We supply spare parts for a 1/8-scale radio-controlled tricycle. Owners break its steering servo more often than anything else, and we need a replacement of our own.

1. A three-wire position servo that steers the front fork through one arm and a link. 100,000 a year.
2. Room in the chassis, arm straight ahead: 50 mm long, 19 mm wide, 45 mm high from base to top of arm. The arm may swing above its neighbours.
3. It sits on a 3 mm plate with holes for M2.5 on a 39 × 8.4 mm rectangle. Screws come up through the plate. Pack two M2.5 × 10 screws and two nuts.
4. The output takes standard arms with the 4.8 mm, 20-tooth spline. Supply one arm, with 1.5 mm link holes at 12.5 and 15.5 mm.
5. At 4.8 V: 0.3 N m at stall, 0.1 N m steadily, 60° in 0.14 s unloaded. It must also stand 6 V.
6. 45° each way for pulses of 1 to 2 ms at 50 Hz. A crash may throw the arm further and must not over-turn anything inside.
7. Free play at the arm no more than 2°. Under the steady load it stays within 3° of the ordered angle.
8. Wheels jam against kerbs. It must survive 30 s of full command against a jam at 6 V.
9. Lead at least 150 mm long, with a three-way 2.54 mm socket for 0.64 mm pins. A 10 N tug must not reach the electrical joints.
10. Dusty ground, up to 50 °C. Rain is not required.
11. No more than 30 g with lead and screws.
12. Factory cost no more than 4 euros, packed.
13. We are a hobby-servo maker with hand assembly. Tools for the housing must open in one straight line, and we can staff at most ten hand-soldered joints per servo.

## Design

**What a jammed wheel does**

Speed fixes the gearing. 60° in 0.14 s is about 427°/s, or 71 rpm. A small brushed motor turns at 16,200 rpm on 4.8 V, so the reduction is 227:1. A 12 mm N20 motor of 6 ohm gives 1.95 mN m at stall through its bridge. With 70% efficiency in the gears, 1.95 × 227 × 0.7 = 0.31 N m. A coreless motor would be quicker, but the cost aim rules it out.

The strength case is a stall at 6 V: 0.39 N m, or 0.39 / 0.0125 = 31 N at the inner link hole. The last gear mesh sees 0.39 / 0.0065 = 60 N along the pitch circle.

**Four stages folded onto two pins**

Three stages would save a gear. In a 19 mm bay, less walls, the last wheel can have about 30 teeth at module 0.5, which gives 3.3:1 on a 9-tooth pinion. The other two stages must then give 8.3:1 each. With 8-tooth pinions that means 66 teeth at module 0.3, a wheel 19.8 mm across, wider than the bay. So there are four stages: 8:39, 9:41, 11:39 and 9:26.

Laid in a row, their centres add up to 30.8 mm, and the case would be about 46 mm long. Nuts on 39 mm centres leave only 34 mm between them. I therefore fold the train. Gears 1 and 3 share a middle pin, gear 2 runs on an end pin, and the motor stands 0.45 mm off the end pin's line. The case comes to 32.4 mm. Its width of 16.6 mm follows from the 13.8 mm output wheel, for which the walls are eased locally to about 1.1 mm.

The end pin must stand almost over the motor pinion, so a hood covers that pinion and carries the pin in a boss. The second wheel's rim hangs round the hood, which saves height.

**Where metal is needed**

At the 6 V stall the meshes carry about 2, 7, 28 and 65 N. I estimate tooth-root stresses, notch included, at 30 MPa in an acetal first wheel, which bears 65, and 50 MPa in a glass-filled PBT second wheel, which bears 130. The last mesh reaches up to 185 MPa, which no moulded wheel here would stand. So the first two wheels are moulded, and the third gear and output wheel are sintered steel. That split serves the cost aim. The first pinion is brass and the second phosphor bronze, both turned and hobbed. Each has its teeth turned down at one end to a spline, on which its wheel is pressed.

The third gear is pressed solid and drilled. Its pinion teeth are pressed; its wheel teeth are too fine for that and are hobbed. Oil in its pores feeds the pin.

The middle pin is hardened steel, 1.47 mm thick. Standing from the deck alone it would see 65 × 5.95 + 28 × 8.9 = 636 N mm, about 2,000 MPa. With its top in a socket of the cover the moment falls to about 180 N mm, or 570 MPa. Both pins are therefore held at both ends, and the lips at the upper seam fit with only 0.02 mm of play to keep the sockets in line.

**An output that takes the link's side pull**

The output shaft is moulded in PBT-GF30, with the steel wheel pressed over three keys. The keys are unevenly spaced, so the wheel's stop lug cannot go on wrongly. At the spline's root, 31 N on a 5.4 mm lever plus 0.39 N m of torque give about 50 MPa combined. A shaft cut from steel would be stronger than needed and dearer.

An oil-filled bronze bush guides the shaft at the top. It takes at most about 75 N: 75 / (5 × 2.0) = 7.5 MPa. Below, the hollow shaft runs on a spigot of the deck. The potentiometer's post comes up through that spigot into a slot in the shaft. It springs there without play, reads the output itself and carries no steering load.

The lug meets two stops in the cover at 95° each way. The potentiometer's track runs to 110°, so a thrown arm reaches the stops first. At 6 V stall the lug presses with 0.39 / 0.005 = 78 N on 3.25 mm² of nylon, 24 MPa.

**Three shells that open straight**

A tub with a lid would need a separate gear plate. Three shells make the deck part of the middle one, with the motor and potentiometer below it and the gears above. All three are PA6-GF30, injection moulded, with 1.2 mm walls and 0.5° of draft. The lead's window lies half in each shell at the lower seam, so neither mould needs a slide. A TPE collar fills it; the closing case squeezes the neck by 0.4 mm each way onto the lead.

The cover carries the tabs, 2.6 mm thick. Their holes open outward through 2.3 mm slots, which an M2.5 screw cannot leave by. The arm is moulded acetal.

**Eight soldered joints**

Loose wires to the motor and potentiometer would need ten joints, and the lead three more: thirteen. Instead the board lies on the motor's back. The motor's two tags and the potentiometer's three long legs enter it directly, which with the lead makes eight joints.

The controller reads motor current at a shunt. In a jam it folds back to 0.3 A within 3 s, so the winding makes 0.3² × 6 = 0.54 W, and it switches off after 7 s. The steady load needs about 0.25 A, which stays below that limit. The controller learns the motor's polarity at first start, so the motor may go in either way round.

**Building and opening it**

The pins are pressed into the deck first, while an anvil can stand under it. Motor, potentiometer, collar and board go in from below, the tags and legs are soldered from the open side, and the bottom shell closes. Then the unit stays upright: gears drop onto their pins, the cover goes on, and four 1.6 × 25 mm screws enter from the output face. Screws from below would mean turning over a box of loose gears. For service, the same four screws and the arm give access to the train.

**Check against the brief**

- Volume: not shown. Every moulded piece has its own mould, but cavities, cycle times and hand-assembly time must be worked out for 100,000 a year.
- Room: met, within 50 × 19 × 45 mm. 44.6 mm over the tabs, 16.6 mm wide, 40.7 mm to the arm screw's head.
- Mounting: met for pattern (39 × 8.4 mm) and screws (plate, tab and nut take 7.6 of their 10 mm). The 3.9 mm holes leave 0.7 mm of play round a screw, so clamping locates the servo, and each nut bears on a narrow ring. Check for creep.
- Spline and link holes: met, with 20 teeth on 4.8 mm and 1.5 mm holes at 12.5 and 15.5 mm.
- Stall torque: 0.31 N m calculated with a cold winding, with little in hand; to be tested. At 50 °C the copper has about 12% more resistance, which leaves about 0.28 N m: missed. The new winding named below must make that up too.
- Steady torque: about 0.4 W in the winding; to be tested.
- Speed: missed, as 0.14 s takes the motor's full free speed, with nothing left for drag. Before release the motor needs a faster winding, and the 6 V stresses and the 0.3 A limit must be worked out again for its higher stall torque and current. The model doesn't yet have the faster winding or anything reworked for it.
- 6 V strength: the static stresses above are within their materials, with 185 MPa in sintered steel that bears 450. The notch at the spline's root, fatigue and the plastics' strength at 50 °C are still to be worked out; then to be tested.
- Travel: the stops at 95° leave room for the 45° each way. The controller's scaling and impact on the stops are to be tested.
- Free play: about 1.7° by sum at nominal sizes; to be summed again with tolerances, then measured.
- Holding error: estimated at up to 2.3°; to be tested. The control gains need setting on first samples, and a heavy fork at 6 V might hunt.
- Jam for 30 s: not shown. Before the current folds back, the winding makes up to 0.974² × 6 = 5.7 W; its temperature after 3 s must be calculated, then tested on real boards.
- Socket and lead: met, with three ways at 2.54 mm and about 175 mm outside the case, where 150 is asked.
- 10 N tug: to be tested.
- Dust and 50 °C: to be tested. There are stepped lips but no seals. The output's two moulded fits are tight, and their cavities must be corrected after first shots.
- Mass: roughly 29 g with lead, plug and screws, by estimate, with little in hand; to be weighed.
- Cost: not costed; pieces, assembly and packing must be priced against the 4 euros. The brushed motor, moulded early wheels, sintered steel gears and directly soldered board serve it.
- Straight-opening housing tools: met, with no slide in any shell. Soldered joints: met, with eight of the ten allowed.

design.py (build123d, millimetres) builds the pieces and their assembly, and ends with product, the parts list, where each made piece names the folder of its shop programs. Its other words: bodies: what moves as one, the first standing still; joins: how the copies of a body hold; joints: a tree, each at 0 in the pose drawn; stops: copies that meet at the end of a range; couples: gears, screws, belts and cables; cables: drawn only; order: each copy with the way it comes from, and how far; show: about six seconds of the product at work; stands: false if it is held, hung or bolted down; mounted: what a wall, door or bench holds; beside: lies by the product; part_of: the larger machine; yearly: how many are made in a year; spec: the ratings, loads, sizes and flows of such a product; drives: what moves each axis; tools: tool points with their payload. Part 1 of 2:

FILE: design.py
"""Mini steering servo for a radio-controlled tricycle.

The servo's own frame has its origin in the middle of the base, X along the case toward the motor and Z along the output shaft.
"""
import math
from collections import namedtuple

from build123d import *


# Case
CASE_L, CASE_W, CASE_R = 32.4, 16.6, 1.3  # at the lower seam, where it is widest
WALL, BASE_T = 1.2, 1.0
DRAFT = 0.5
LOWER_SEAM, UPPER_SEAM, SEAM_BREAK = 9.6, 20.0, 0.15
LIP_H, LIP_PLAY, LIP_SHORT = 0.6, 0.1, 4.0  # stepped lips, which end short of the corner posts
COVER_PLAY, LIP_LEAD = 0.02, 0.2  # the upper lips are snug, to keep the cover's bearings in line with the deck's
SCREW_X, SCREW_Y, SCREW_SEAT = 14.4, 6.5, 29.0  # set in from the very corners, to leave a wall round each hole
SCREW_D, SCREW_L, SCREW_HOLE, SCREW_PILOT, POST_D = 1.6, 25, 1.8, 1.28, 3.5
CORNERS = [(sx * SCREW_X, sy * SCREW_Y) for sx in (-1, 1) for sy in (-1, 1)]

# Tabs: mini servo mounting, four open holes
TAB_SPAN, TAB_Z, TAB_T, TAB_R = 44.6, 23.0, 2.6, 1.5
TAB_HOLE_X, TAB_HOLE_Y, TAB_HOLE_D, TAB_SLOT = 19.5, 4.2, 3.9, 2.3
GUSSET, GUSSET_T, TAB_BLEND = 1.6, 0.8, 0.4

# Output face
FACE_Z, FACE_R = 30.3, 0.6
PLATEAU_Z, PLATEAU_R, PLATEAU_END = 30.9, 7.4, 12.6
HUMP_Z, HUMP_FROM, HUMP_TO, HUMP_W, HUMP_R = 32.0, 2.2, 12.0, 14.0, 0.8
HUMP_SLOPE = 30
NOSE_X, NOSE_R = 1.0, 1.8
RAMP_Z, RAMP_W = 31.4, 9.2
PANEL_TO, PANEL_W, PANEL_DEEP = 10.8, 11.2, 0.2
PIP_X, PIP_D, PIP_BORE = 7.3, 1.8, 0.8
BOSS_Z, BOSS_D, BOSS_R = 33.2, 11.2, 1.0
RECESS_R, RECESS_BREAK = 1.75, 0.3

# Gear train, 227:1
Teeth = namedtuple("Teeth", "module count pressure shift addendum thinning")  # the last three in modules; thinning gives the backlash
PINION_0, WHEEL_1 = Teeth(0.3, 8, 20, 0.45, 0.9, 0.06), Teeth(0.3, 39, 20, -0.45, 1.0, 0.14)
PINION_1, WHEEL_2 = Teeth(0.3, 9, 20, 0.45, 0.9, 0.06), Teeth(0.3, 41, 20, -0.45, 1.0, 0.14)
PINION_2, WHEEL_3 = Teeth(0.3, 11, 20, 0.4, 1.0, 0.06), Teeth(0.3, 39, 20, -0.4, 1.0, 0.06)
PINION_3, WHEEL_4 = Teeth(0.5, 9, 25, 0.2, 0.95, 0.02), Teeth(0.5, 26, 25, -0.2, 1.0, 0.02)
STAGES = [(PINION_0, WHEEL_1), (PINION_1, WHEEL_2), (PINION_2, WHEEL_3), (PINION_3, WHEEL_4)]
CENTRES = [a.module * (a.count + b.count) / 2 for a, b in STAGES]
RATIOS = [b.count / a.count for a, b in STAGES]
# Stalled at 6 V, the four meshes carry 2, 7, 28 and 65 N. With the root's notch the teeth then bend with 30 MPa in the acetal first wheel
# (it bears 65), 50 in the glass-filled second wheel (130) and its brass pinion (310), 150 in the bronze pinion (430) and 185 in the sintered gears (450).
# The contact ratios are 1.32, 1.35, 1.45 and 1.30, and 1.16 or more with the play taken up.
# The horn has under 2 degrees of backlash. Teeth and pins are greased, and the third gear's pores hold oil.
OUTPUT_X = -8.0
MIDDLE_X = OUTPUT_X + CENTRES[3]
MOTOR_X = MIDDLE_X + CENTRES[0]
END_X = MIDDLE_X + CENTRES[1]

# Heights in the gear chamber
DECK_UNDER, DECK_TOP = 17.7, 18.7
END_PLAY, PASSING = 0.2, 0.4  # of each gear along its axis; between gears that pass one another
GEAR_1_Z, WHEEL_1_T = 19.0, 1.2
WHEEL_2_Z, WEB_Z = 20.6, 21.8  # the second wheel's rim hangs round the hood, and its web passes over it
GEAR_3_Z, WHEEL_3_Z, GEARS_TOP = 23.4, 26.9, 28.9
WHEEL_2_TOP, DRUM_TOP = GEAR_3_Z - PASSING, WHEEL_3_Z - PASSING
RIM_BORE, DRUM_D, DRUM_BORE = 8.2, 6.2, 3.9
HOOD_UNDER, HOOD_TOP, HOOD_D, HOOD_BOSS_Z, HOOD_BOSS_D = 20.6, 21.4, 6.4, 24.4, 3.5  # the boss stands under the second wheel too, and keeps it on its pinion
CEILING, CEILING_HIGH, CEILING_HUMP = 29.1, 29.8, 30.6

# Gear pins: pressed into the deck, with their tops in blind sockets of the cover
MIDDLE_BORE, END_BORE, BORE_LEAD = 1.5, 1.2, 0.1
PIN_PLAY, PIN_TIGHT, PIN_SLIP = 0.03, 0.01, 0.01  # in the gears, all of which run on metal bores; in the deck; in the cover
MIDDLE_PIN_D, MIDDLE_PIN_L, END_PIN_D, END_PIN_L, PIN_TOP = MIDDLE_BORE - PIN_PLAY, 16, END_BORE - PIN_PLAY, 9, 31.0

# Metal pinions of the first two gears: at one end their teeth are turned down to a spline, on which the moulded wheel is pressed
Pinion = namedtuple("Pinion", "teeth length bore seat_d seat_l")
FIRST_PINION = Pinion(PINION_1, GEAR_3_Z - GEAR_1_Z, MIDDLE_BORE, 3.0, WHEEL_1_T)
SECOND_PINION = Pinion(PINION_2, GEARS_TOP - HOOD_BOSS_Z, END_BORE, 3.6, DRUM_TOP - HOOD_BOSS_Z)
SEAT_TIGHT, SEAT_LEAD = 0.02, 0.15

# The point gates of the moulded wheels and the output shaft lie in wells, so that their vestiges clear what passes under them
GATE_D, GATE_R, RIM_GATE_R = 0.9, 3.5, 4.6
WELL_D, WELL_FLOOR_D, WELL_DEEP = 1.4, 1.2, 0.4

# Output shaft and its bearings
SPLINE_TEETH, SPLINE_D, SPLINE_ROOT, SPLINE_Z, SHAFT_TOP = 20, 4.8, 4.3, 33.6, 37.4  # the 4.8 mm, 20-tooth servo spline
HUB_Z, HUB_BORE, FLANGE_D, WHEEL_4_Z, WHEEL_4_TOP = 22.4, 4.5, 9.0, GEAR_3_Z, WHEEL_3_Z - PASSING
WHEEL_4_BORE, WHEEL_4_TIGHT, KEY_R, KEY_ANGLES = 7.0, 0.03, 0.75, (-105, 0, 105)  # unevenly spaced keys: the wheel goes on one way only
BUSH_D, BUSH_BORE, BUSH_L, BUSH_TIGHT, BUSH_BEVEL = 8.0, 5.0, 2.4, 0.08, 0.2
RUN_PLAY, SPIGOT_PLAY = 0.07, 0.11  # with room for the pressed bush and wheel, for warmth and for the nylon's swelling; the cavities are corrected after trial shots
SHAFT_D, SPIGOT_D, SPIGOT_TOP = BUSH_BORE - RUN_PLAY, HUB_BORE - SPIGOT_PLAY, 25.0
LUG_R, LUG_HALF, LUG_TOP, STOP_R, STOP_FOOT = 5.6, 12, CEILING_HIGH - PASSING, 4.3, 5.0
SHOULDER_R, SHOULDER_HALF = 3.3, 40  # only a sector, which stays clear of the third gear
TRAVEL = 95  # each way from neutral to the stops
STEERED = -7

# Horn
HORN_Z, ARM_Z, HORN_TOP = 33.8, 37.6, 40.4
HORN_HUB_D, ARM_ROOT_W, ARM_W, ARM_TIP_W = 7.6, 8.0, 6.8, 3.4
ARM_TAPER_END, ARM_REACH = 16.3, 19.0
LINK_R, LINK_PITCH, LINK_D = 12.5, 3.0, 1.5
HORN_SEAT, HORN_RECESS_D = 39.0, 4.1
HORN_SCREW_D, HORN_SCREW_L, HORN_PILOT = 2.0, 8, 1.6

# Motor, size N20
MOTOR_D, MOTOR_FLATS, MOTOR_L = 12.0, 10.0, 15.0
MOTOR_BOSS_D, MOTOR_BOSS_H, MOTOR_TAIL_D, MOTOR_TAIL_H = 4.0, 0.7, 5.0, 1.0
MOTOR_SHAFT_D, MOTOR_SHAFT_L, MOTOR_TAG_Y, MOTOR_TAG_W = 1.0, 2.6, 4.2, 1.5
PINION_L, PINION_BORE, PINION_LEAD, KNURL_D = 1.7, 1.0, 0.1, 1.09
MOTOR_HOLE, SEAT_PLAY, RIB_T, CRADLE_H = 4.02, 0.1, 0.9, 6.0
MOTOR_BACK = DECK_UNDER - MOTOR_L

# Potentiometer
POT_D, POT_H, POT_SHAFT_D, POT_FLATS, POT_SHAFT_TOP = 10.0, 4.6, 2.0, 1.5, 27.2
POT_EAR_R, POT_EAR_ANGLE, POT_EAR_T, POT_SCREW_L = 6.8, 35, 1.2, 5
POT_SWEEP = 220  # degrees from end to end of its track
POT_GRIP, POT_SLIT, POT_SLIT_L = 0.03, 0.4, 6.0  # the split post springs in the output shaft's slot: no play, and 2 N to push it on
POT_LEG_Y, POT_LEG_PITCH, POT_LEG_W = -4.0, 2.0, 0.7  # the legs stand on the board, and back the side away from the ear
POT_BACK = DECK_UNDER - POT_H
POT_EAR = (POT_EAR_R * math.cos(math.radians(POT_EAR_ANGLE)), POT_EAR_R * math.sin(math.radians(POT_EAR_ANGLE)))

# Board: it lies on the motor's back, with a hole round the tail bearing, and is soldered to the motor's tags and the potentiometer's legs
BOARD_L, BOARD_W, BOARD_T, BOARD_HOLE = 29.2, 13.2, 0.8, MOTOR_TAIL_D + 0.2
BOARD_Z = MOTOR_BACK - BOARD_T
TAG_T, TAG_END = 0.3, BOARD_Z - 0.4  # of tags and legs alike
LEDGES_X, LEDGE_Y, LEDGE_PLAY = (-10.0, 4.5, 11.0), 5.4, 0.1
LEAD_PADS = [(-10.0, y) for y in (-1.9, 0, 1.9)]  # pulse, supply, ground
POT_PADS = [(OUTPUT_X + k * POT_LEG_PITCH, POT_LEG_Y) for k in (-1, 0, 1)]  # 3.3 V, wiper, ground
MOTOR_PADS = [(MOTOR_X, y) for y in (-MOTOR_TAG_Y, MOTOR_TAG_Y)]
LEAD_DRILL, LEG_DRILL, TAG_SLOT = 0.8, 0.9, (1.9, 0.6)
BOARD_CORNER = [(BOARD_L / 2, 4.2), (13.4, 4.2), (12.2, 5.4), (12.2, BOARD_W / 2)]
BOARD_SIDE = [(-x, y) for x, y in BOARD_CORNER] + BOARD_CORNER[::-1]
BOARD_OUTLINE = [(x, -y) for x, y in BOARD_SIDE] + BOARD_SIDE[::-1]

# Lead, collar and plug
LEAD_D = 1.2
COLLAR_W, COLLAR_T, COLLAR_H = 6.6, 3.4, 1.6
NECK_W, NECK_T, NECK_SQUEEZE, COLLAR_FLANGE = 5.4, 2.9, 0.4, 0.9  # the closed case squeezes the rubber by a fifth, so that it grips the lead
PLUG_W, PLUG_T, PLUG_L, PLUG_BAND, PLUG_PITCH = 7.9, 2.6, 15.0, 5.2, 2.54  # three-way servo socket for 0.64 mm square pins

# Mounting hardware: the screws come through the chassis and are too thick to leave by the tabs' slots; the nuts bear on the tabs.
BOLT_D, BOLT_L, BOLT_HEAD_D, BOLT_HEAD_H, NUT_AF, NUT_H = 2.5, 10, 4.5, 1.7, 5.0, 2.0

UP = (Align.CENTER, Align.CENTER, Align.MIN)
DOWN = (Align.CENTER, Align.CENTER, Align.MAX)


def level(z):
    return Plane.XY.offset(z)


def under(z):
    """A sketch plane that looks down."""
    return Plane((0, 0, z), x_dir=(1, 0, 0), z_dir=(0, 0, -1))


def lean(height):
    return height * math.tan(math.radians(DRAFT))


def polar(radius, angle):
    return radius * math.cos(math.radians(angle)), radius * math.sin(math.radians(angle))


def tip_radius(teeth):
    return teeth.module * (teeth.count / 2 + teeth.shift + teeth.addendum)


TOP_INSET = lean(UPPER_SEAM - LOWER_SEAM)


def case_outline(plane, inset=0.0):
    with BuildSketch(plane) as outline:
        RectangleRounded(CASE_L - 2 * inset, CASE_W - 2 * inset, max(CASE_R - inset, 0.3))
    return outline.sketch


def corners_outline(plane, reach):
    """The case's four corners, to "reach" past each screw's axis."""
    with BuildSketch(plane) as outline:
        with GridLocations(2 * SCREW_X + 4, 2 * SCREW_Y + 4, 2, 2):
            RectangleRounded(2 * reach + 4, 2 * reach + 4, reach)
    return outline.sketch


def room(plane, inset, depth, angle=DRAFT):
    """The room inside the walls and between the four corner posts; it narrows away from its mouth."""
    with BuildPart() as space:
        with BuildSketch(plane):
            Rectangle(CASE_L - 2 * inset, CASE_W - 2 * inset)
            add(corners_outline(Plane.XY, POST_D / 2), mode=Mode.SUBTRACT)
        extrude(amount=depth)
        if angle:
            draft(space.faces().sort_by(Axis.Z)[1:-1], plane, angle)
            fillet(space.faces().sort_by(Axis(plane.origin, plane.z_dir))[-1].edges(), 0.4)
    return space.part


def lip_outline(plane, inset, play=0.0):
    """What the lips on the four walls enclose."""
    with BuildSketch(plane) as outline:
        Rectangle(CASE_L - 2 * (inset - play), CASE_W - 2 * (LIP_SHORT - play))
        Rectangle(CASE_L - 2 * (LIP_SHORT - play), CASE_W - 2 * (inset - play))
    return outline.sketch


def root_radius(teeth):
    return teeth.module * (teeth.count / 2 + teeth.shift - 1.25)


def gear_outline(plane, teeth):
    """Involute teeth, radial under the base circle, with round roots; one tooth points along +X."""
    count, pressure = teeth.count, math.radians(teeth.pressure)
    base, root, tip = teeth.module * count / 2 * math.cos(pressure), root_radius(teeth), tip_radius(teeth)
    foot = root + 0.3 * teeth.module
    start = max(base, foot)
    thickness = math.pi / 2 + 2 * teeth.shift * math.tan(pressure) - teeth.thinning
    involute = lambda angle: math.tan(angle) - angle
    half = lambda r: math.degrees(thickness / count + involute(pressure) - involute(math.acos(base / r)))
    radii = [start + (tip - start) * f for f in (0, 0.1, 0.3, 0.6, 1)]
    step = 360 / count
    with BuildSketch(plane) as outline:
        with BuildLine():
            for k in range(count):
                at = k * step
                for side in (-1, 1):
                    Spline([polar(r, at + side * half(r)) for r in radii])
                    if start > foot:
                        Line(polar(foot, at + side * half(start)), polar(start, at + side * half(start)))
                ThreePointArc(polar(tip, at - half(tip)), polar(tip, at), polar(tip, at + half(tip)))
                ThreePointArc(polar(foot, at + half(start)), polar(root, at + step / 2), polar(foot, at + step - half(start)))
        make_face()
    return outline.sketch


def socket_outline(plane, pinion):
    """A wheel's splined socket: it is tight on the tops of the pinion's turned-down teeth, and clears their roots."""
    with BuildSketch(plane) as outline:
        add(gear_outline(Plane.XY, pinion.teeth))
        Circle((pinion.seat_d - SEAT_TIGHT) / 2, mode=Mode.INTERSECT)
        Circle(root_radius(pinion.teeth) + 0.4 * pinion.teeth.module)
    return outline.sketch


def spline_outline(plane, play=0.0):
    step = 360 / SPLINE_TEETH
    corners = ((SPLINE_ROOT, -0.4), (SPLINE_D - 0.04, -0.12), (SPLINE_D - 0.04, 0.12), (SPLINE_ROOT, 0.4))
    with BuildSketch(plane) as outline:
        Polygon(*[polar(d / 2 + play, (k + f) * step) for k in range(SPLINE_TEETH) for d, f in corners], align=None)
    return outline.sketch


def flatted_outline(plane, diameter, flats):
    """A circle with two flats that face along X."""
    with BuildSketch(plane) as outline:
        Circle(diameter / 2)
        Rectangle(flats, 2 * diameter, mode=Mode.INTERSECT)
    return outline.sketch


def sector_outline(plane, radius, half):
    """A sector that points along -X, "half" degrees to each side."""
    with BuildSketch(plane) as outline:
        with BuildLine():
            Polyline(polar(radius, 180 - half), (0, 0), polar(radius, 180 + half))
            ThreePointArc(polar(radius, 180 + half), (-radius, 0), polar(radius, 180 - half))
        make_face()
    return outline.sketch


def keyed_bore(plane):
    """The output wheel's bore, with its three round keyways."""
    with BuildSketch(plane) as outline:
        Circle(WHEEL_4_BORE / 2)
        with Locations(*[polar(WHEEL_4_BORE / 2, angle) for angle in KEY_ANGLES]):
            Circle(KEY_R)
    return outline.sketch


def plateau_outline(plane, radius, end):
    """Round about the output shaft, square toward the motor."""
    with BuildSketch(plane) as outline:
        with BuildLine():
            Polyline((OUTPUT_X, -radius), (end, -radius), (end, radius), (OUTPUT_X, radius))
            ThreePointArc((OUTPUT_X, radius), (OUTPUT_X - radius, 0), (OUTPUT_X, -radius))
        make_face()
    return outline.sketch


def collar_notch():
    """The window for the collar's neck, half in the bottom case and half in the middle case."""
    with BuildSketch(Plane.YZ.offset(-CASE_L / 2 - 1)) as outline:
        with Locations((0, LOWER_SEAM)):
            RectangleRounded(NECK_W - NECK_SQUEEZE, NECK_T - NECK_SQUEEZE, 0.5)
    return outline.sketch


def rim(part, z, radius=None):
    """The round edges at one height, or those of one radius there."""
    edges = part.edges().filter_by(GeomType.CIRCLE).filter_by_position(Axis.Z, z - 1e-3, z + 1e-3)
    return edges if radius is None else edges.filter_by(lambda edge: abs(edge.radius - radius) < 0.012)


def gate_well(radius):
    """The well round a point gate, in a piece's underside at z = 0."""
    with BuildPart() as well:
        with Locations((radius, 0, 0)):
            Cone(WELL_D / 2, WELL_FLOOR_D / 2, WELL_DEEP, align=UP)
    return well.part


def make_top_cover():
    with BuildPart() as cover:
        extrude(case_outline(level(TAB_Z), TOP_INSET), FACE_Z - TAB_Z, taper=DRAFT)
        fillet(cover.faces().sort_by(Axis.Z)[-1].edges(), FACE_R)
        extrude(case_outline(level(UPPER_SEAM), TOP_INSET), TAB_Z - UPPER_SEAM)

        # Tabs with open holes, each with a gusset and a blend at its root
        with BuildSketch(level(TAB_Z)):
            RectangleRounded(TAB_SPAN, CASE_W - 2 * TOP_INSET, TAB_R)
        extrude(amount=TAB_T, taper=DRAFT)
        with BuildSketch(level(TAB_Z)):
            with GridLocations(2 * TAB_HOLE_X, 2 * TAB_HOLE_Y, 2, 2):
                Circle(TAB_HOLE_D / 2)
            with GridLocations(TAB_SPAN, 2 * TAB_HOLE_Y, 2, 2):
                Rectangle(TAB_SPAN - 2 * TAB_HOLE_X, TAB_SLOT)
        extrude(amount=TAB_T, mode=Mode.SUBTRACT)
        with BuildSketch(Plane.XZ):
            foot, peak = CASE_L / 2 + GUSSET, CASE_L / 2 - 0.5
            Polygon((-foot, TAB_Z + TAB_T), (foot, TAB_Z + TAB_T), (peak, TAB_Z + TAB_T + GUSSET + 0.5), (-peak, TAB_Z + TAB_T + GUSSET + 0.5), align=None)
        extrude(amount=GUSSET_T / 2, both=True)

        with BuildSketch(Plane.XZ):
            root = CASE_L / 2 - TOP_INSET - lean(TAB_T) + TAB_BLEND
            with Locations((0, TAB_Z + TAB_T)):
                Rectangle(2 * root, TAB_BLEND, align=(Align.CENTER, Align.MIN))
            with Locations((0, TAB_Z + TAB_T + TAB_BLEND)), GridLocations(2 * root, 0, 2, 1):
                Circle(TAB_BLEND, mode=Mode.SUBTRACT)
        extrude(amount=CASE_W / 2 - CASE_R, both=True)

        # Plateau; the hump over the gear pins, with sloped flanks, a nose, a sunk panel and a pip; the shaft's boss
        extrude(plateau_outline(level(FACE_Z), PLATEAU_R, PLATEAU_END), PLATEAU_Z - FACE_Z, taper=25)
        fillet(cover.faces().sort_by(Axis.Z)[-1].edges(), 0.5)
        with BuildSketch(Plane.YZ.offset(HUMP_FROM)) as hump:
            with Locations((0, PLATEAU_Z - PANEL_DEEP)):
                Trapezoid(HUMP_W, HUMP_Z - PLATEAU_Z + PANEL_DEEP, 90 - HUMP_SLOPE, align=(Align.CENTER, Align.MIN))
            fillet(hump.vertices().group_by(Axis.Y)[-1], HUMP_R)
        extrude(amount=HUMP_TO - HUMP_FROM)
        with Locations((HUMP_FROM, 0, HUMP_Z)):
            Box(PANEL_TO - HUMP_FROM, PANEL_W, PANEL_DEEP, align=(Align.MIN, Align.CENTER, Align.MAX), mode=Mode.SUBTRACT)
        with BuildSketch(level(PLATEAU_Z)):
            SlotCenterPoint((HUMP_FROM, 0), (NOSE_X, 0), 2 * NOSE_R)
        extrude(amount=HUMP_Z - PANEL_DEEP - PLATEAU_Z)
        with BuildSketch(level(HUMP_Z - PANEL_DEEP)):
            with Locations((PIP_X, 0)):
                Circle(PIP_D / 2)
                Circle(PIP_BORE / 2, mode=Mode.SUBTRACT)
        extrude(amount=PANEL_DEEP)
        with BuildSketch(Plane.XZ):  # ramp from the hump down to the motor end
            Polygon((HUMP_TO, FACE_Z), (CASE_L / 2 - 2 * TOP_INSET - FACE_R, FACE_Z), (HUMP_TO, RAMP_Z), align=None)
        extrude(amount=RAMP_W / 2, both=True)
        with Locations((OUTPUT_X, 0, PLATEAU_Z)):
            Cylinder(BOSS_D / 2, BOSS_Z - PLATEAU_Z, align=UP)
        fillet(rim(cover, BOSS_Z), BOSS_R)
        fillet(rim(cover, PLATEAU_Z, BOSS_D / 2), 0.4)

        # Open corner recesses for the screw heads, with broken rims
        extrude(corners_outline(level(SCREW_SEAT), RECESS_R), BOSS_Z - SCREW_SEAT, mode=Mode.SUBTRACT)
        extrude(corners_outline(level(FACE_Z - RECESS_BREAK), RECESS_R), HUMP_Z - FACE_Z, taper=-35, mode=Mode.SUBTRACT)

        # Gear chamber, with a rebate for the middle case's lips
        with BuildPart(mode=Mode.SUBTRACT):
            add(room(level(UPPER_SEAM), TOP_INSET + WALL, CEILING - UPPER_SEAM))
            extrude(corners_outline(level(SCREW_SEAT - 1), RECESS_R + RIB_T), WALL, mode=Mode.SUBTRACT)  # floor and wall of the recesses
        extrude(plateau_outline(level(CEILING), PLATEAU_R - 1, HUMP_TO - 1), CEILING_HIGH - CEILING, mode=Mode.SUBTRACT)
        with Locations(((HUMP_FROM + HUMP_TO) / 2, 0, CEILING_HIGH)):
            Box(HUMP_TO - HUMP_FROM - 2.4, HUMP_W - 2.4, CEILING_HUMP - CEILING_HIGH, align=UP, mode=Mode.SUBTRACT)
        extrude(lip_outline(level(UPPER_SEAM), TOP_INSET + WALL / 2, COVER_PLAY), LIP_H + 0.1, mode=Mode.SUBTRACT)
        with Locations((OUTPUT_X, 0, UPPER_SEAM)):  # the walls are eased round the output wheel
            eased, high = tip_radius(WHEEL_4) + 0.2, WHEEL_3_Z - UPPER_SEAM
            Cone(eased + lean(high), eased, high, align=UP, mode=Mode.SUBTRACT)

        # Two stops for the output wheel's lug
        stop_angle = 180 - TRAVEL - LUG_HALF
        reach = CASE_W / 2 - WALL
        for side in (-1, 1):
            with BuildSketch(level(WHEEL_3_Z)):
                corners = [polar(STOP_R, stop_angle), polar(reach / math.sin(math.radians(stop_angle)), stop_angle), (STOP_FOOT, reach), polar(STOP_R, stop_angle - 22)]
                Polygon(*[(OUTPUT_X + x, side * y) for x, y in corners[::-side]], align=None)
            extrude(amount=CEILING_HIGH - WHEEL_3_Z)

        # Sockets for the pins, seat for the bush
        for x, pin in ((MIDDLE_X, MIDDLE_PIN_D), (END_X, END_PIN_D)):
            with Locations((x, 0, GEARS_TOP + END_PLAY)):
                Cylinder(pin / 2 + 1.0, CEILING_HUMP - GEARS_TOP - END_PLAY, align=UP)
                Cylinder((pin + PIN_SLIP) / 2, PIN_TOP - GEARS_TOP - END_PLAY + SEAT_PLAY, align=UP, mode=Mode.SUBTRACT)
            chamfer(rim(cover, GEARS_TOP + END_PLAY, (pin + PIN_SLIP) / 2), 0.2)
        with Locations((OUTPUT_X, 0, CEILING_HIGH)):
            Cylinder((BUSH_D - BUSH_TIGHT) / 2, BUSH_L, align=UP, mode=Mode.SUBTRACT)
            Cylinder(SHAFT_D / 2 + 0.3, BOSS_Z - CEILING_HIGH, align=UP, mode=Mode.SUBTRACT)
        chamfer(rim(cover, CEILING_HIGH, (BUSH_D - BUSH_TIGHT) / 2), 0.2)
        with Locations(*[(x, y, UPPER_SEAM) for x, y in CORNERS]):
            Cylinder(SCREW_HOLE / 2, SCREW_SEAT - UPPER_SEAM, align=UP, mode=Mode.SUBTRACT)
    return cover.part


def make_middle_case():
    with BuildPart() as case:
        extrude(case_outline(level(LOWER_SEAM)), UPPER_SEAM - LOWER_SEAM, taper=DRAFT)
        chamfer(case.faces().sort_by(Axis.Z)[-1].edges(), SEAM_BREAK)

        # Lips on the upper seam, a rebate for the bottom case's lips at the lower one, and the rooms under and over the deck
        extrude(lip_outline(level(UPPER_SEAM), TOP_INSET + WALL / 2), LIP_H)
        chamfer(case.faces().sort_by(Axis.Z)[-1].edges(), LIP_LEAD)
        add(room(level(DECK_TOP), TOP_INSET + WALL, UPPER_SEAM + LIP_H - DECK_TOP, 0), mode=Mode.SUBTRACT)
        add(room(level(LOWER_SEAM), WALL, DECK_UNDER - LOWER_SEAM), mode=Mode.SUBTRACT)
        extrude(lip_outline(level(LOWER_SEAM), WALL / 2, LIP_PLAY), LIP_H + 0.1, mode=Mode.SUBTRACT)
        extrude(collar_notch(), WALL + 1.2, mode=Mode.SUBTRACT)

        # Two cross walls take the motor by its flats, and two ribs by its round sides
        for side in (-1, 1):
            with BuildSketch(under(DECK_UNDER)):
                with Locations((MOTOR_X + side * (MOTOR_FLATS + SEAT_PLAY + RIB_T + 0.1) / 2, 0)):
                    Rectangle(RIB_T + 0.1, CASE_W - WALL if side < 0 else 2 * SCREW_Y - POST_D + 1)
            extrude(amount=CRADLE_H, taper=DRAFT)
        with BuildSketch(under(DECK_UNDER)):
            rib = CASE_W / 2 - WALL / 2 - (MOTOR_D + SEAT_PLAY) / 2
            with Locations((MOTOR_X, 0)), GridLocations(0, MOTOR_D + SEAT_PLAY + rib, 1, 2):
                Rectangle(RIB_T + 0.1, rib)
        extrude(amount=CRADLE_H, taper=DRAFT)

        # Seat and screw boss of the potentiometer
        with Locations((OUTPUT_X, 0, DECK_UNDER)):
            Cylinder((POT_D + SEAT_PLAY) / 2 + RIB_T, 2.0, align=DOWN)
            with Locations(POT_EAR):
                Cone(POST_D / 2 - 0.1, POST_D / 2, POT_H - POT_EAR_T, align=DOWN)
                Hole(SCREW_PILOT / 2, POT_H)
            Cylinder((POT_D + SEAT_PLAY) / 2, POT_H, align=DOWN, mode=Mode.SUBTRACT)

        # Spigot on which the output shaft runs; two ribs lead its side load into the walls
        with BuildSketch(Plane.YZ.offset(OUTPUT_X)):
            rib_side = [(CASE_W / 2 - WALL, DECK_TOP), (CASE_W / 2 - WALL, UPPER_SEAM), (FLANGE_D / 2, HUB_Z - PASSING)]
            Polygon(*rib_side, *[(-y, z) for y, z in reversed(rib_side)], align=None)
        extrude(amount=WALL / 2, both=True)
        with Locations((OUTPUT_X, 0, DECK_TOP)):
            Cone(SPIGOT_D / 2 + 0.15, SPIGOT_D / 2, HUB_Z - DECK_TOP, align=UP)
            Cylinder(SPIGOT_D / 2, SPIGOT_TOP - DECK_TOP, align=UP)
        chamfer(rim(case, SPIGOT_TOP), 0.2)
        with Locations((OUTPUT_X, 0, DECK_UNDER)):
            Cylinder(POT_SHAFT_D / 2 + 0.2, SPIGOT_TOP - DECK_UNDER, align=UP, mode=Mode.SUBTRACT)

        # Hood over the motor pinion, open toward gear 1; its boss carries the end pin
        with BuildPart():
            with Locations((MOTOR_X, 0, DECK_TOP)):
                Cylinder(HOOD_D / 2, HOOD_TOP - DECK_TOP, align=UP)
            with Locations((END_X, 0, HOOD_TOP)):
                Cone(HOOD_BOSS_D / 2 + 0.05, HOOD_BOSS_D / 2, HOOD_BOSS_Z - HOOD_TOP, align=UP)
            with Locations((MIDDLE_X, 0, DECK_TOP)):
                Cylinder(tip_radius(WHEEL_1) + 0.2, HOOD_BOSS_Z - DECK_TOP, align=UP, mode=Mode.SUBTRACT)
        with Locations((MOTOR_X, 0, DECK_UNDER)):
            Cylinder(MOTOR_HOLE / 2, HOOD_UNDER - DECK_UNDER, align=UP, mode=Mode.SUBTRACT)
        chamfer(rim(case, DECK_UNDER, MOTOR_HOLE / 2), 0.2)

        # Seats of the two gear pins
        with Locations((MIDDLE_X, 0, GEAR_1_Z)):
            Cone(MIDDLE_PIN_D / 2 + 0.9, MIDDLE_PIN_D / 2 + 1.0, GEAR_1_Z - (PIN_TOP - MIDDLE_PIN_L - 0.9), align=DOWN)
        for x, pin, length, mouth in ((MIDDLE_X, MIDDLE_PIN_D, MIDDLE_PIN_L, GEAR_1_Z), (END_X, END_PIN_D, END_PIN_L, HOOD_BOSS_Z)):
            with Locations((x, 0, PIN_TOP)):
                Cylinder((pin - PIN_TIGHT) / 2, length, align=DOWN, mode=Mode.SUBTRACT)
            chamfer(rim(case, mouth, (pin - PIN_TIGHT) / 2), 0.15)

        # Screw holes, drafted from both ends
        half = (UPPER_SEAM - LOWER_SEAM) / 2
        with Locations(*[(x, y, LOWER_SEAM + half) for x, y in CORNERS]):
            Cone(SCREW_HOLE / 2 - 0.05, SCREW_HOLE / 2, half, align=UP, mode=Mode.SUBTRACT)
            Cone(SCREW_HOLE / 2, SCREW_HOLE / 2 - 0.05, half, align=DOWN, mode=Mode.SUBTRACT)
    return case.part


def make_bottom_case():
    with BuildPart() as case:
        extrude(case_outline(under(LOWER_SEAM)), LOWER_SEAM, taper=DRAFT)
        fillet(case.faces().sort_by(Axis.Z)[0].edges(), 0.5)
        chamfer(case.faces().sort_by(Axis.Z)[-1].edges(), SEAM_BREAK)

        # Lips and the room for board and motor
        extrude(lip_outline(level(LOWER_SEAM), WALL / 2), LIP_H)
        add(room(under(LOWER_SEAM + LIP_H), WALL, LOWER_SEAM + LIP_H - BASE_T), mode=Mode.SUBTRACT)
        extrude(collar_notch(), WALL + 1.2, mode=Mode.SUBTRACT)

        # Six ledges under the board; through it they back the motor and the potentiometer
        ledge_out = CASE_W / 2 - WALL / 2
        with BuildSketch(level(BASE_T)):
            with GridLocations(0, ledge_out + LEDGE_Y, 1, 2), Locations(*[(x, 0) for x in LEDGES_X]):
                Rectangle(RIB_T, ledge_out - LEDGE_Y)
        extrude(amount=BOARD_Z - LEDGE_PLAY - BASE_T, taper=DRAFT)

        # Pilot holes for the case screws
        with Locations(*[(x, y, LOWER_SEAM) for x, y in CORNERS]):
            Cone(SCREW_PILOT / 2 - lean(LOWER_SEAM - WALL), SCREW_PILOT / 2, LOWER_SEAM - WALL, align=DOWN, mode=Mode.SUBTRACT)
        chamfer(rim(case, LOWER_SEAM, SCREW_PILOT / 2), 0.25)
    return case.part


def make_cable_collar():
    """Its axis is Z, pointing out of the case; z = 0 lies on the wall's outside."""
    with BuildPart() as collar:
        with BuildSketch():
            RectangleRounded(COLLAR_T, COLLAR_W, 0.5)
        extrude(amount=COLLAR_H)
        fillet(collar.faces().sort_by(Axis.Z)[-1].edges(), 0.25)
        with BuildSketch():
            RectangleRounded(NECK_T, NECK_W, 0.6)
        extrude(amount=-WALL)
        with BuildSketch(level(-WALL)):
            RectangleRounded(COLLAR_T + 0.6, COLLAR_W, 0.5)
        extrude(amount=-COLLAR_FLANGE)
        with BuildSketch():
            SlotOverall(3 * LEAD_D + 0.05, LEAD_D + 0.05, rotation=90)
        extrude(amount=COLLAR_T, both=True, mode=Mode.SUBTRACT)
    return collar.part


def make_horn():
    """z = 0 is the hub's mouth; the arm points along +X."""
    arm, top = ARM_Z - HORN_Z, HORN_TOP - HORN_Z
    with BuildPart() as horn:
        with BuildSketch(level(arm)):
            with BuildLine():
                half = [(0, ARM_ROOT_W / 2), (ARM_TAPER_END, ARM_W / 2), (ARM_REACH, ARM_TIP_W / 2)]
                Polyline(*[(x, -y) for x, y in half], *reversed(half))
                ThreePointArc(half[0], (-ARM_ROOT_W / 2, 0), (0, -ARM_ROOT_W / 2))
            make_face()
        extrude(amount=top - arm)
        fillet(horn.edges().filter_by(Axis.Z).filter_by_position(Axis.X, 1, ARM_REACH), 1.5)
        fillet(horn.faces().sort_by(Axis.Z)[-1].edges(), 0.4)
        Cone(HORN_HUB_D / 2 - 0.05, HORN_HUB_D / 2, arm, align=UP)
        fillet(rim(horn, 0), 0.3)

        # Spline socket with a lead-in, drafted like the shaft."""A toothed ring with the stop lug, which points along -X at neutral."""
    with BuildPart() as wheel:
        extrude(gear_outline(Plane.XY, WHEEL_4), WHEEL_4_TOP - WHEEL_4_Z)
        extrude(sector_outline(Plane.XY, LUG_R, LUG_HALF), LUG_TOP - WHEEL_4_Z)
        extrude(keyed_bore(Plane.XY), LUG_TOP - WHEEL_4_Z, mode=Mode.SUBTRACT)
    return wheel.part


def make_output_shaft():
    """z = 0 is the hub's mouth."""
    flange, face, lead = WHEEL_4_Z - HUB_Z, WHEEL_4_TOP - HUB_Z, 0.3
    with BuildPart() as shaft:
        # Keyed seat for the wheel, on a flange
        with Locations(*[polar(WHEEL_4_BORE / 2, angle) for angle in KEY_ANGLES]):
            Cylinder(KEY_R + WHEEL_4_TIGHT / 2, face - 2 * lead, align=UP)
        chamfer(rim(shaft, face - 2 * lead), lead)
        Cylinder((WHEEL_4_BORE + WHEEL_4_TIGHT) / 2, face, align=UP)
        chamfer(rim(shaft, face), 0.2)
        Cylinder(FLANGE_D / 2, flange, align=UP)

        # Journal, the shoulder that bears on the bush, and the spline
        with Locations((0, 0, face)):
            Cone(SHAFT_D / 2 + 0.03, SHAFT_D / 2, CEILING_HIGH - WHEEL_4_TOP, align=UP)
        with Locations((0, 0, CEILING_HIGH - HUB_Z)):  # the journal has no draft
            Cylinder(SHAFT_D / 2, BUSH_L, align=UP)
        with Locations((0, 0, CEILING_HIGH + BUSH_L - HUB_Z)):
            Cone(SHAFT_D / 2, SPLINE_D / 2, SPLINE_Z - CEILING_HIGH - BUSH_L, align=UP)
        fillet(rim(shaft, face, SHAFT_D / 2 + 0.03), 0.25)
        extrude(sector_outline(level(face), SHOULDER_R, SHOULDER_HALF), CEILING_HIGH - END_PLAY - WHEEL_4_TOP)
        extrude(spline_outline(level(SPLINE_Z - HUB_Z)), SHAFT_TOP - SPLINE_Z, taper=DRAFT)
        with BuildSketch(Plane.XZ):  # lead-in on the spline
            tip = SHAFT_TOP - HUB_Z
            Polygon((SPLINE_ROOT / 2 - 0.1, tip), (SPLINE_D / 2 + 0.1, tip - 0.45), (SPLINE_D / 2 + 0.1, tip), align=None)
        revolve(axis=Axis.Z, mode=Mode.SUBTRACT)

        # Bore for the deck's spigot, slot for the potentiometer's post, pilot hole for the horn screw
        Cylinder(HUB_BORE / 2, SPIGOT_TOP - HUB_Z, align=UP, mode=Mode.SUBTRACT)
        chamfer(rim(shaft, 0, HUB_BORE / 2), 0.2)
        extrude(flatted_outline(level(SPIGOT_TOP - HUB_Z), POT_SHAFT_D + 2 * SEAT_PLAY, POT_FLATS - 2 * POT_GRIP), POT_SHAFT_TOP + 0.4 - SPIGOT_TOP, mode=Mode.SUBTRACT)
        with Locations((0, 0, SHAFT_TOP - HUB_Z)):
            CounterSinkHole(HORN_PILOT / 2, HORN_SCREW_D / 2 + 0.1, SHAFT_TOP - (HORN_SEAT - HORN_SCREW_L) + 2.0)
        add(gate_well(GATE_R), mode=Mode.SUBTRACT)
    return shaft.part


def seated_pinion(pinion):
    """Toothed from end to end; at the bottom the teeth are turned down to a seat for the wheel."""
    seat_r, outside = pinion.seat_d / 2, tip_radius(pinion.teeth) + 0.1
    with BuildPart() as part:
        extrude(gear_outline(Plane.XY, pinion.teeth), pinion.length)
        with BuildSketch(Plane.XZ):
            Polygon((seat_r - SEAT_LEAD, 0), (outside, 0), (outside, pinion.seat_l), (seat_r, pinion.seat_l), (seat_r, SEAT_LEAD), align=None)
        revolve(axis=Axis.Z, mode=Mode.SUBTRACT)
        Cylinder(pinion.bore / 2, pinion.length, align=UP, mode=Mode.SUBTRACT)
        chamfer(rim(part, 0, pinion.bore / 2), BORE_LEAD)
    return part.part


def make_first_pinion():
    return seated_pinion(FIRST_PINION)


def make_second_pinion():
    return seated_pinion(SECOND_PINION)


def make_first_wheel():
    with BuildPart() as wheel:
        extrude(gear_outline(Plane.XY, WHEEL_1), WHEEL_1_T)
        extrude(socket_outline(Plane.XY, FIRST_PINION), WHEEL_1_T, mode=Mode.SUBTRACT)
        add(gate_well(GATE_R), mode=Mode.SUBTRACT)
    return wheel.part


def make_second_wheel():
    """A toothed rim, a web, and a drum that reaches over the hood's boss to the pinion."""
    web, face, socket, top = (z - WHEEL_2_Z for z in (WEB_Z, WHEEL_2_TOP, HOOD_BOSS_Z, DRUM_TOP))
    with BuildPart() as wheel:
        extrude(gear_outline(Plane.XY, WHEEL_2), face)
        with Locations((0, 0, face)):
            Cone(DRUM_D / 2 + 0.05, DRUM_D / 2, top - face, align=UP)
        Cone(RIM_BORE / 2 + 0.05, RIM_BORE / 2, web, align=UP, mode=Mode.SUBTRACT)
        Cone(DRUM_BORE / 2 + 0.1, DRUM_BORE / 2, socket, align=UP, mode=Mode.SUBTRACT)
        fillet(rim(wheel, face, DRUM_D / 2 + 0.05) + rim(wheel, web) + rim(wheel, top), 0.3)
        extrude(socket_outline(level(socket), SECOND_PINION), top - socket, mode=Mode.SUBTRACT)
        add(gate_well(RIM_GATE_R), mode=Mode.SUBTRACT)
    return wheel.part


def make_third_gear():
    """Pinion below, wheel above, in one piece."""
    shoulder, height = WHEEL_3_Z - GEAR_3_Z, GEARS_TOP - GEAR_3_Z
    with BuildPart() as gear:
        extrude(gear_outline(Plane.XY, PINION_3), shoulder)
        extrude(gear_outline(level(shoulder), WHEEL_3), height - shoulder)
        Cylinder(MIDDLE_BORE / 2, height, align=UP, mode=Mode.SUBTRACT)
        chamfer(rim(gear, 0, MIDDLE_BORE / 2), BORE_LEAD)
    return gear.part


def make_motor_pinion():
    with BuildPart() as pinion:
        extrude(gear_outline(Plane.XY, PINION_0), PINION_L)
        Cylinder(PINION_BORE / 2, PINION_L, align=UP, mode=Mode.SUBTRACT)
        chamfer(rim(pinion, 0, PINION_BORE / 2), PINION_LEAD)
    return pinion.part


def make_output_bush():
    """Oil-filled; pressed into the cover up to its shoulder."""
    with BuildPart() as bush:
        with BuildSketch(Plane.XZ):
            inner, outer, land, bevel = BUSH_BORE / 2, BUSH_D / 2, 0.15, BUSH_BEVEL  # each chamfer ends in a land, which spares the punch
            end = [(inner, bevel), (inner + land, bevel), (inner + land + bevel, 0), (outer - land - bevel, 0), (outer - land, bevel), (outer, bevel)]
            Polygon(*end, *[(r, BUSH_L - z) for r, z in reversed(end)], align=None)
        revolve(axis=Axis.Z)
    return bush.part


def make_control_board():
    """The bare board, notched round the corner posts."""
    with BuildPart() as board:
        with BuildSketch():
            Polygon(*BOARD_OUTLINE, align=None)
            with Locations(*LEAD_PADS):
                Circle(LEAD_DRILL / 2, mode=Mode.SUBTRACT)
            with Locations(*POT_PADS):
                Circle(LEG_DRILL / 2, mode=Mode.SUBTRACT)
            with Locations(*MOTOR_PADS):
                SlotOverall(*TAG_SLOT, mode=Mode.SUBTRACT)
            with Locations((MOTOR_X, 0)):
                Circle(BOARD_HOLE / 2, mode=Mode.SUBTRACT)
        extrude(amount=BOARD_T)
    return board.part


def make_motor():
    """The can's front lies on z = 0."""
    with BuildPart() as motor:
        extrude(flatted_outline(Plane.XY, MOTOR_D, MOTOR_FLATS), -MOTOR_L)
        fillet(motor.faces().sort_by(Axis.Z)[-1].edges(), 0.5)
        Cylinder(MOTOR_BOSS_D / 2, MOTOR_BOSS_H, align=UP)
        with Locations((0, 0, MOTOR_BOSS_H)):
            Cylinder(MOTOR_SHAFT_D / 2 + 0.02, MOTOR_L, align=DOWN, mode=Mode.SUBTRACT)
        with Locations((0, 0, -MOTOR_L)):
            Cylinder(MOTOR_TAIL_D / 2, MOTOR_TAIL_H, align=DOWN)
            with GridLocations(0, 2 * MOTOR_TAG_Y, 1, 2):
                Box(MOTOR_TAG_W, TAG_T, MOTOR_BACK - TAG_END, align=DOWN)
    return motor.part


def make_motor_shaft():
    with BuildPart() as shaft:
        with Locations((0, 0, MOTOR_SHAFT_L)):
            Cylinder(MOTOR_SHAFT_D / 2, MOTOR_SHAFT_L + MOTOR_L - MOTOR_BOSS_H, align=DOWN)
        chamfer(rim(shaft, MOTOR_SHAFT_L), 0.1)
        with BuildSketch(level(MOTOR_SHAFT_L - PINION_L)):  # a straight knurl, which bites into the pinion
            Circle(KNURL_D / 2)
        extrude(amount=PINION_L - 0.2)
    return shaft.part


def make_potentiometer():
    """Its front lies on z = 0."""
    with BuildPart() as pot:
        Cylinder(POT_D / 2, POT_H, align=DOWN)
        chamfer(rim(pot, 0), 0.3)
        with BuildSketch(level(-POT_H)):
            SlotCenterPoint((POT_EAR[0] / 2, POT_EAR[1] / 2), POT_EAR, 3.4)
            with Locations(POT_EAR):
                Circle(SCREW_HOLE / 2, mode=Mode.SUBTRACT)
        extrude(amount=POT_EAR_T)
        Cylinder(POT_SHAFT_D / 2 + 0.02, POT_H - 1, align=DOWN, mode=Mode.SUBTRACT)
        with Locations((0, POT_LEG_Y, -POT_H)), GridLocations(POT_LEG_PITCH, 0, 3, 1):  # the legs narrow where they enter the board
            Box(POT_LEG_W + 0.5, TAG_T, POT_BACK - MOTOR_BACK, align=DOWN)
            Box(POT_LEG_W, TAG_T, POT_BACK - TAG_END, align=DOWN)
    return pot.part


def make_potentiometer_shaft():
    """A split post with two flats."""
    flats_from = SPIGOT_TOP - DECK_UNDER - 0.2
    with BuildPart() as shaft:
        with Locations((0, 0, flats_from)):
            Cylinder(POT_SHAFT_D / 2, flats_from + POT_H - 1, align=DOWN)
        extrude(flatted_outline(level(flats_from), POT_SHAFT_D, POT_FLATS), POT_SHAFT_TOP - DECK_UNDER - flats_from)
        chamfer(shaft.faces().sort_by(Axis.Z)[-1].edges(), 0.2)
        with Locations((0, 0, POT_SHAFT_TOP - DECK_UNDER)):
            Box(POT_SLIT, POT_SHAFT_D, POT_SLIT_L, align=DOWN, mode=Mode.SUBTRACT)
    return shaft.part


def ground_pin(diameter, length):
    with BuildPart() as pin:
        Cylinder(diameter / 2, length, align=DOWN)
        chamfer(pin.edges().filter_by(GeomType.CIRCLE), 0.12)
    return pin.part


def make_middle_pin():
    return ground_pin(MIDDLE_PIN_D, MIDDLE_PIN_L)


def make_end_pin():
    return ground_pin(END_PIN_D, END_PIN_L)


def pan_screw(diameter, length, head_d, head_h, point):
    """A pan head with a cross recess; z = 0 is the face that bears."""
    with BuildPart() as screw:
        with BuildSketch(Plane.XZ):
            with BuildLine():
                tip = 0.1 * diameter if point > diameter / 2 else diameter / 2 - point
                Polyline((0, head_h), (0, -length), (tip, -length), (diameter / 2, point - length), (diameter / 2, 0), (head_d / 2, 0), (head_d / 2, 0.45 * head_h))
                ThreePointArc((head_d / 2, 0.45 * head_h), (0.39 * head_d, 0.81 * head_h), (0.22 * head_d, head_h))
                Line((0.22 * head_d, head_h), (0, head_h))
            make_face()
        revolve(axis=Axis.Z)
        for plane in (Plane.XZ, Plane.YZ):
            with BuildSketch(plane):
                Polygon((-0.1 * head_d, 0.2 * head_h), (0.1 * head_d, 0.2 * head_h), (0.3 * head_d, head_h), (-0.3 * head_d, head_h), align=None)
            extrude(amount=0.065 * head_d, both=True, mode=Mode.SUBTRACT)
    return screw.part


def make_case_screw(length=SCREW_L):
    return pan_screw(SCREW_D, length, 3.0, 1.3, 1.3)


def make_potentiometer_screw():
    return make_case_screw(POT_SCREW_L)


def make_horn_screw():
    return pan_screw(HORN_SCREW_D, HORN_SCREW_L, 3.8, 1.65, 1.6)


def make_mounting_screw():
    return pan_screw(BOLT_D, BOLT_L, BOLT_HEAD_D, BOLT_HEAD_H, 0.3)


def make_nut():
    with BuildPart() as nut:
        with BuildSketch(Plane.XZ):
            corner = NUT_AF / math.sqrt(3) + 0.05
            Polygon((BOLT_D / 2 + 0.15, 0), (NUT_AF / 2 - 0.1, 0), (corner, 0.3), (corner, NUT_H - 0.3), (NUT_AF / 2 - 0.1, NUT_H), (BOLT_D / 2 + 0.15, NUT_H), (BOLT_D / 2, NUT_H - 0.15), (BOLT_D / 2, 0.15), align=None)
        revolve(axis=Axis.Z)
        with BuildSketch():
            RegularPolygon(NUT_AF / 2, 6, major_radius=False)
        extrude(amount=NUT_H, mode=Mode.INTERSECT)
    return nut.part


def make_plug():
    """The mouths lie at y = 0 and the wires come in from +Y."""
    with BuildPart() as plug:
        Box(PLUG_W, PLUG_L, PLUG_T, align=(Align.CENTER, Align.MIN, Align.CENTER))
        chamfer(plug.edges().filter_by(Axis.Y).group_by(Axis.Z)[0], 0.45)  # keys it against going in upside down
        with Locations((0, PLUG_L, 0)):
            Box(PLUG_W + 0.4, PLUG_BAND, PLUG_T + 0.6, align=(Align.CENTER, Align.MAX, Align.CENTER))
        with BuildSketch(Plane.XZ.reverse()), GridLocations(PLUG_PITCH, 0, 3, 1):
            Rectangle(1.6, 1.6)
        extrude(amount=0.6, taper=30, mode=Mode.SUBTRACT)
        with GridLocations(PLUG_PITCH, 0, 3, 1):
            Box(0.8, 7.0, 0.8, align=(Align.CENTER, Align.MIN, Align.CENTER), mode=Mode.SUBTRACT)
            with Locations((0, PLUG_L, 0)):
                Box(1.8, 3.0, 1.8, align=(Align.CENTER, Align.MAX, Align.CENTER), mode=Mode.SUBTRACT)
    return plug.part


SERVO = Pos(0, 0, TAB_SPAN / 2) * Rot(0, 90, 0)
PLUG = Pos(-32.5, -2.3, PLUG_T / 2 + 0.3) * Rot(0, 0, 32)


def meshing(angle, teeth, mate, bearing):
    """The angle of the mate that lies in the direction "bearing" from a gear that stands at "angle"."""
    return bearing + 180 + 180 / mate.count - (angle - bearing) * teeth.count / mate.count


GEAR_3_ANGLE = meshing(STEERED, WHEEL_4, PINION_3, 0)
GEAR_2_ANGLE = meshing(GEAR_3_ANGLE, WHEEL_3, PINION_2, 0)
GEAR_1_ANGLE = meshing(GEAR_2_ANGLE, WHEEL_2, PINION_1, 180)
PINION_ANGLE = meshing(GEAR_1_ANGLE, WHEEL_1, PINION_0, 0)


def seat(x, y, z, angle=0):
    return SERVO * Pos(x, y, z) * Rot(0, 0, angle)


def point(x, y, z, frame=SERVO):
    return [round(v, 3) for v in (frame * Pos(x, y, z)).position]


def way(x, y, z, frame=SERVO):
    return [round(v, 3) for v in ((frame * Pos(x, y, z)).position - frame.position).normalized()]


def lying(x, y, heading):
    return Pos(x, y, 2.24) * Rot(0, 0, heading) * Rot(0, 84.1, 0)


HORN = seat(OUTPUT_X, 0, HORN_Z, STEERED)
LINK = point(LINK_R, 0, HORN_TOP - HORN_Z, HORN)

# The middle wire's way from the collar to the plug, with the ribbon's twist at each place
LEAD_WAY = [(10, 0, 47, 0), (9, 0, 55, 0), (5, 0, 61, 0), (-1, 0, 62.5, 0), (-6.5, 0.5, 60, 0), (-10, 1, 55, 10), (-12.5, 2, 47, 25), (-13.5, 3.5, 39, 40),
            (-11.5, 3.5, 34.5, 45), (-8.5, 0.5, 33, 45), (-5.5, -2.5, 35, 45), (-5, -4, 39.5, 40), (-7.5, -4, 45.5, 30), (-12, -4, 52.5, 20), (-19, -4, 58, 15), (-25, -3, 58.5, 15),
            (-30.5, -1, 53, 25), (-33.5, 2, 43.5, 35), (-37, 7, 29, 45), (-41.5, 13, 15.5, 45), (-45, 17, 8, 50), (-43.8, 15.8, 3, 50)]


def lead_wire(k, colour):
    """One wire of the ribbon, k places from the middle: from its pad through the collar to its contact in the plug."""
    pad_x, pad_y = LEAD_PADS[k + 1]
    inside, outside = -CASE_L / 2 + WALL + COLLAR_FLANGE, -CASE_L / 2 - COLLAR_H
    start = [["case", point(pad_x, pad_y, BOARD_Z + BOARD_T), way(0, 0, 1)], *[["case", point(x, k * LEAD_D, LOWER_SEAM), way(-1, 0, 0)] for x in (inside, outside)]]
    middle = [Vector(point(outside, 0, LOWER_SEAM)), *[Vector(row[:3]) for row in LEAD_WAY], Vector(point(0, PLUG_L, 0, PLUG))]
    spread = {len(LEAD_WAY) - 2: 1.2 * LEAD_D, len(LEAD_WAY) - 1: 1.6 * LEAD_D}  # the wires part ahead of the plug
    loops = []
    for i, (before, here, after) in enumerate(zip(middle, middle[1:], middle[2:])):
        along = ((here - before).normalized() + (after - here).normalized()).normalized()
        across = Vector(*polar(1, 90 - LEAD_WAY[i][3]))
        across = (across - along * across.dot(along)).normalized()
        loops.append(["case", [round(v, 2) for v in here + across * k * spread.get(i, LEAD_D)], [round(v, 3) for v in along]])
    end = [["case", point(k * PLUG_PITCH, y, 0, PLUG), way(0, -1, 0, PLUG)] for y in (PLUG_L, PLUG_L - 3)]
    return {"d": LEAD_D, "finish": colour, "through": start + loops + end}


def hinge(name, body, x, **more):
    return {"name": name, "type": "hinge", "on": "case", "moves": body, "at": point(x, 0, GEAR_3_Z), "axis": way(0, 0, 1), **more}


def from_above(*copies, travel=20):
    return {"put": list(copies), "from": way(0, 0, 1), "travel": travel}


def from_below(*copies, travel=25):
    return {"put": list(copies), "from": way(0, 0, -1), "travel": travel}


if __name__ == "__main__":
    case_screw, bolt, nut = make_case_screw(), make_mounting_screw(), make_nut()
    assembly = Compound(children=[
        SERVO * make_middle_case(),  # Middle case-1
        SERVO * make_top_cover(),  # Top cover-1
        SERVO * make_bottom_case(),  # Bottom case-1
        seat(-CASE_L / 2, 0, LOWER_SEAM) * Rot(0, -90, 0) * make_cable_collar(),  # Cable collar-1
        *[seat(x, y, SCREW_SEAT, 30) * case_screw for x, y in CORNERS],  # Case screw
        seat(MOTOR_X, 0, DECK_UNDER) * make_motor(),  # Motor-1
        seat(MOTOR_X, 0, DECK_UNDER) * make_motor_shaft(),  # Motor shaft-1
        seat(MOTOR_X, 0, DECK_UNDER + MOTOR_SHAFT_L - PINION_L, PINION_ANGLE) * make_motor_pinion(),  # Motor pinion-1
        seat(MIDDLE_X, 0, PIN_TOP) * make_middle_pin(),  # Middle pin-1
        seat(END_X, 0, PIN_TOP) * make_end_pin(),  # End pin-1
        seat(MIDDLE_X, 0, GEAR_1_Z, GEAR_1_ANGLE) * make_first_wheel(),  # First wheel-1
        seat(MIDDLE_X, 0, GEAR_1_Z, GEAR_1_ANGLE) * make_first_pinion(),  # First pinion-1
        seat(END_X, 0, WHEEL_2_Z, GEAR_2_ANGLE) * make_second_wheel(),  # Second wheel-1
        seat(END_X, 0, HOOD_BOSS_Z, GEAR_2_ANGLE) * make_second_pinion(),  # Second pinion-1
        seat(MIDDLE_X, 0, GEAR_3_Z, GEAR_3_ANGLE) * make_third_gear(),  # Third gear-1
        seat(OUTPUT_X, 0, HUB_Z, STEERED) * make_output_shaft(),  # Output shaft-1
        seat(OUTPUT_X, 0, WHEEL_4_Z, STEERED) * make_output_wheel(),  # Output wheel-1
        seat(OUTPUT_X, 0, CEILING_HIGH) * make_output_bush(),  # Output bush-1
        HORN * make_horn(),  # Horn-1
        seat(OUTPUT_X, 0, HORN_SEAT, 30) * make_horn_screw(),  # Horn screw-1
        seat(OUTPUT_X, 0, DECK_UNDER) * make_potentiometer(),  # Potentiometer-1
        seat(OUTPUT_X, 0, DECK_UNDER, STEERED) * make_potentiometer_shaft(),  # Potentiometer shaft-1
        seat(OUTPUT_X + POT_EAR[0], POT_EAR[1], POT_BACK) * Rot(180, 0, 0) * make_potentiometer_screw(),  # Potentiometer screw-1
        seat(0, 0, BOARD_Z) * make_control_board(),  # Control board-1
        PLUG * make_plug(),  # Plug-1
        *[lying(x, y, -27) * bolt for x, y in ((55.4, 13.5), (59.3, 17.1))],  # Mounting screw
        *[Pos(x, y, 0) * Rot(0, 0, 25) * nut for x, y in ((64.2, 6.2), (70.5, 9.1))],  # Nut
    ])

product = {
    "name": "RC steering servo",
    "yearly": 100000,
    "pieces": {
        "Middle case": {"folder": "middle_case", "material": "PA6-GF30", "finish": "#2b2c2e plastic"},
        "Top cover": {"folder": "top_cover", "material": "PA6-GF30", "finish": "#2b2c2e plastic"},
        "Bottom case": {"folder": "bottom_case", "material": "PA6-GF30", "finish": "#2b2c2e plastic"},
        "Cable collar": {"folder": "cable_collar", "material": "TPE", "finish": "black rubber"},
        "Horn": {"folder": "horn", "material": "acetal (POM)", "finish": "white plastic"},
        "Output shaft": {"folder": "output_shaft", "material": "PBT-GF30", "finish": "#ece8dc plastic"},
        "Output wheel": {"folder": "output_wheel", "material": "sintered steel", "finish": "steel"},
        "Third gear": {"folder": "third_gear", "material": "sintered steel", "finish": "steel"},
        "Second pinion": {"folder": "second_pinion", "material": "phosphor bronze", "finish": "bronze"},
        "Second wheel": {"folder": "second_wheel", "material": "PBT-GF30", "finish": "#ece8dc plastic"},
        "First pinion": {"folder": "first_pinion", "material": "brass C360", "finish": "brass"},
        "First wheel": {"folder": "first_wheel", "material": "acetal (POM)", "finish": "white plastic"},
        "Motor pinion": {"folder": "motor_pinion", "material": "brass C360", "finish": "brass"},
        "Output bush": {"folder": "output_bush", "material": "sintered bronze", "finish": "bronze"},
        "Control board": {"folder": "control_board", "material": "FR4", "finish": "green plastic"},
        "Motor": {"bought": "brushed DC motor N20, 4.8 V, 16200 rpm, 6 ohm, stall 2 mN m at 0.8 A, knurled shaft", "material": "steel", "finish": "zinc steel", "grams": 6.9},
        "Motor shaft": {"bought": "brushed DC motor N20, 4.8 V, 16200 rpm, 6 ohm, stall 2 mN m at 0.8 A, knurled shaft", "material": "steel", "finish": "steel", "grams": 0.1},
        "Potentiometer": {"bought": "servo potentiometer 10 mm, 5k linear, 220 deg, split flatted post, long board legs", "material": "PBT-GF30", "finish": "#2f8f4a plastic", "grams": 0.9},
        "Potentiometer shaft": {"bought": "servo potentiometer 10 mm, 5k linear, 220 deg, split flatted post, long board legs", "material": "brass", "finish": "nickel", "grams": 0.3},
        "Middle pin": {"bought": "hardened steel pin 1.47 h5 x 16, ground", "material": "hardened steel, 60 HRC", "finish": "ground steel", "grams": 0.21},
        "End pin": {"bought": "hardened steel pin 1.17 h5 x 9, ground", "material": "hardened steel, 60 HRC", "finish": "ground steel", "grams": 0.08},
        "Case screw": {"bought": "TAPPING 1.6x25", "finish": "nickel"},
        "Potentiometer screw": {"bought": "TAPPING 1.6x5", "finish": "zinc steel"},
        "Horn screw": {"bought": "TAPPING 2x8", "finish": "blackened steel"},
        "Plug": {"bought": "servo lead socket, 3 ways, 2.54 mm pitch, crimped contacts 3 A", "material": "PBT-GF30", "finish": "#303036 plastic", "grams": 0.5},
        "Mounting screw": {"bought": "pan head screw JIS B 1111 M2.5 x 10, cross recess", "material": "steel", "finish": "blackened steel", "grams": 0.5,
                           "threads": [{"male": True, "d": BOLT_D, "pitch": 0.45, "from": [0, 0, 0], "to": [0, 0, -BOLT_L]}]},
        "Nut": {"bought": "ISO4032 M2.5", "finish": "nickel"},
    },
    "bodies": {
        "case": ["Middle case-1", "Top cover-1", "Bottom case-1"],
        "output": ["Output shaft-1", "Output wheel-1", "Horn-1", "Horn screw-1", "Potentiometer shaft-1"],
        "third gear": ["Third gear-1"],
        "second gear": ["Second pinion-1", "Second wheel-1"],
        "first gear": ["First pinion-1", "First wheel-1"],
        "rotor": ["Motor shaft-1", "Motor pinion-1"],
    },
    "joins": [
        ["Motor pinion-1", "Motor shaft-1", "press"],
        ["First wheel-1", "First pinion-1", "press"],
        ["Second wheel-1", "Second pinion-1", "press"],
        ["Output wheel-1", "Output shaft-1", "press"],
        ["Middle pin-1", "Middle case-1", "press"],
        ["End pin-1", "Middle case-1", "press"],
        ["Output bush-1", "Top cover-1", "press"],
        ["Motor-1", "Middle case-1", "glue"],  # a dab keeps it against the deck; the pocket's flats take the torque
        ["Control board-1", "Motor-1", "solder"],
        ["Control board-1", "Potentiometer-1", "solder"],
    ],
    "joints": [
        hinge("steering", "output", OUTPUT_X, range=[-TRAVEL - STEERED, TRAVEL - STEERED]),
        hinge("third gear", "third gear", MIDDLE_X),
        hinge("second gear", "second gear", END_X),
        hinge("first gear", "first gear", MIDDLE_X),
        hinge("rotor", "rotor", MOTOR_X),
    ],
    "stops": [{"joint": "steering", "at": side * TRAVEL - STEERED, "between": ["Output wheel-1", "Top cover-1"]} for side in (-1, 1)],
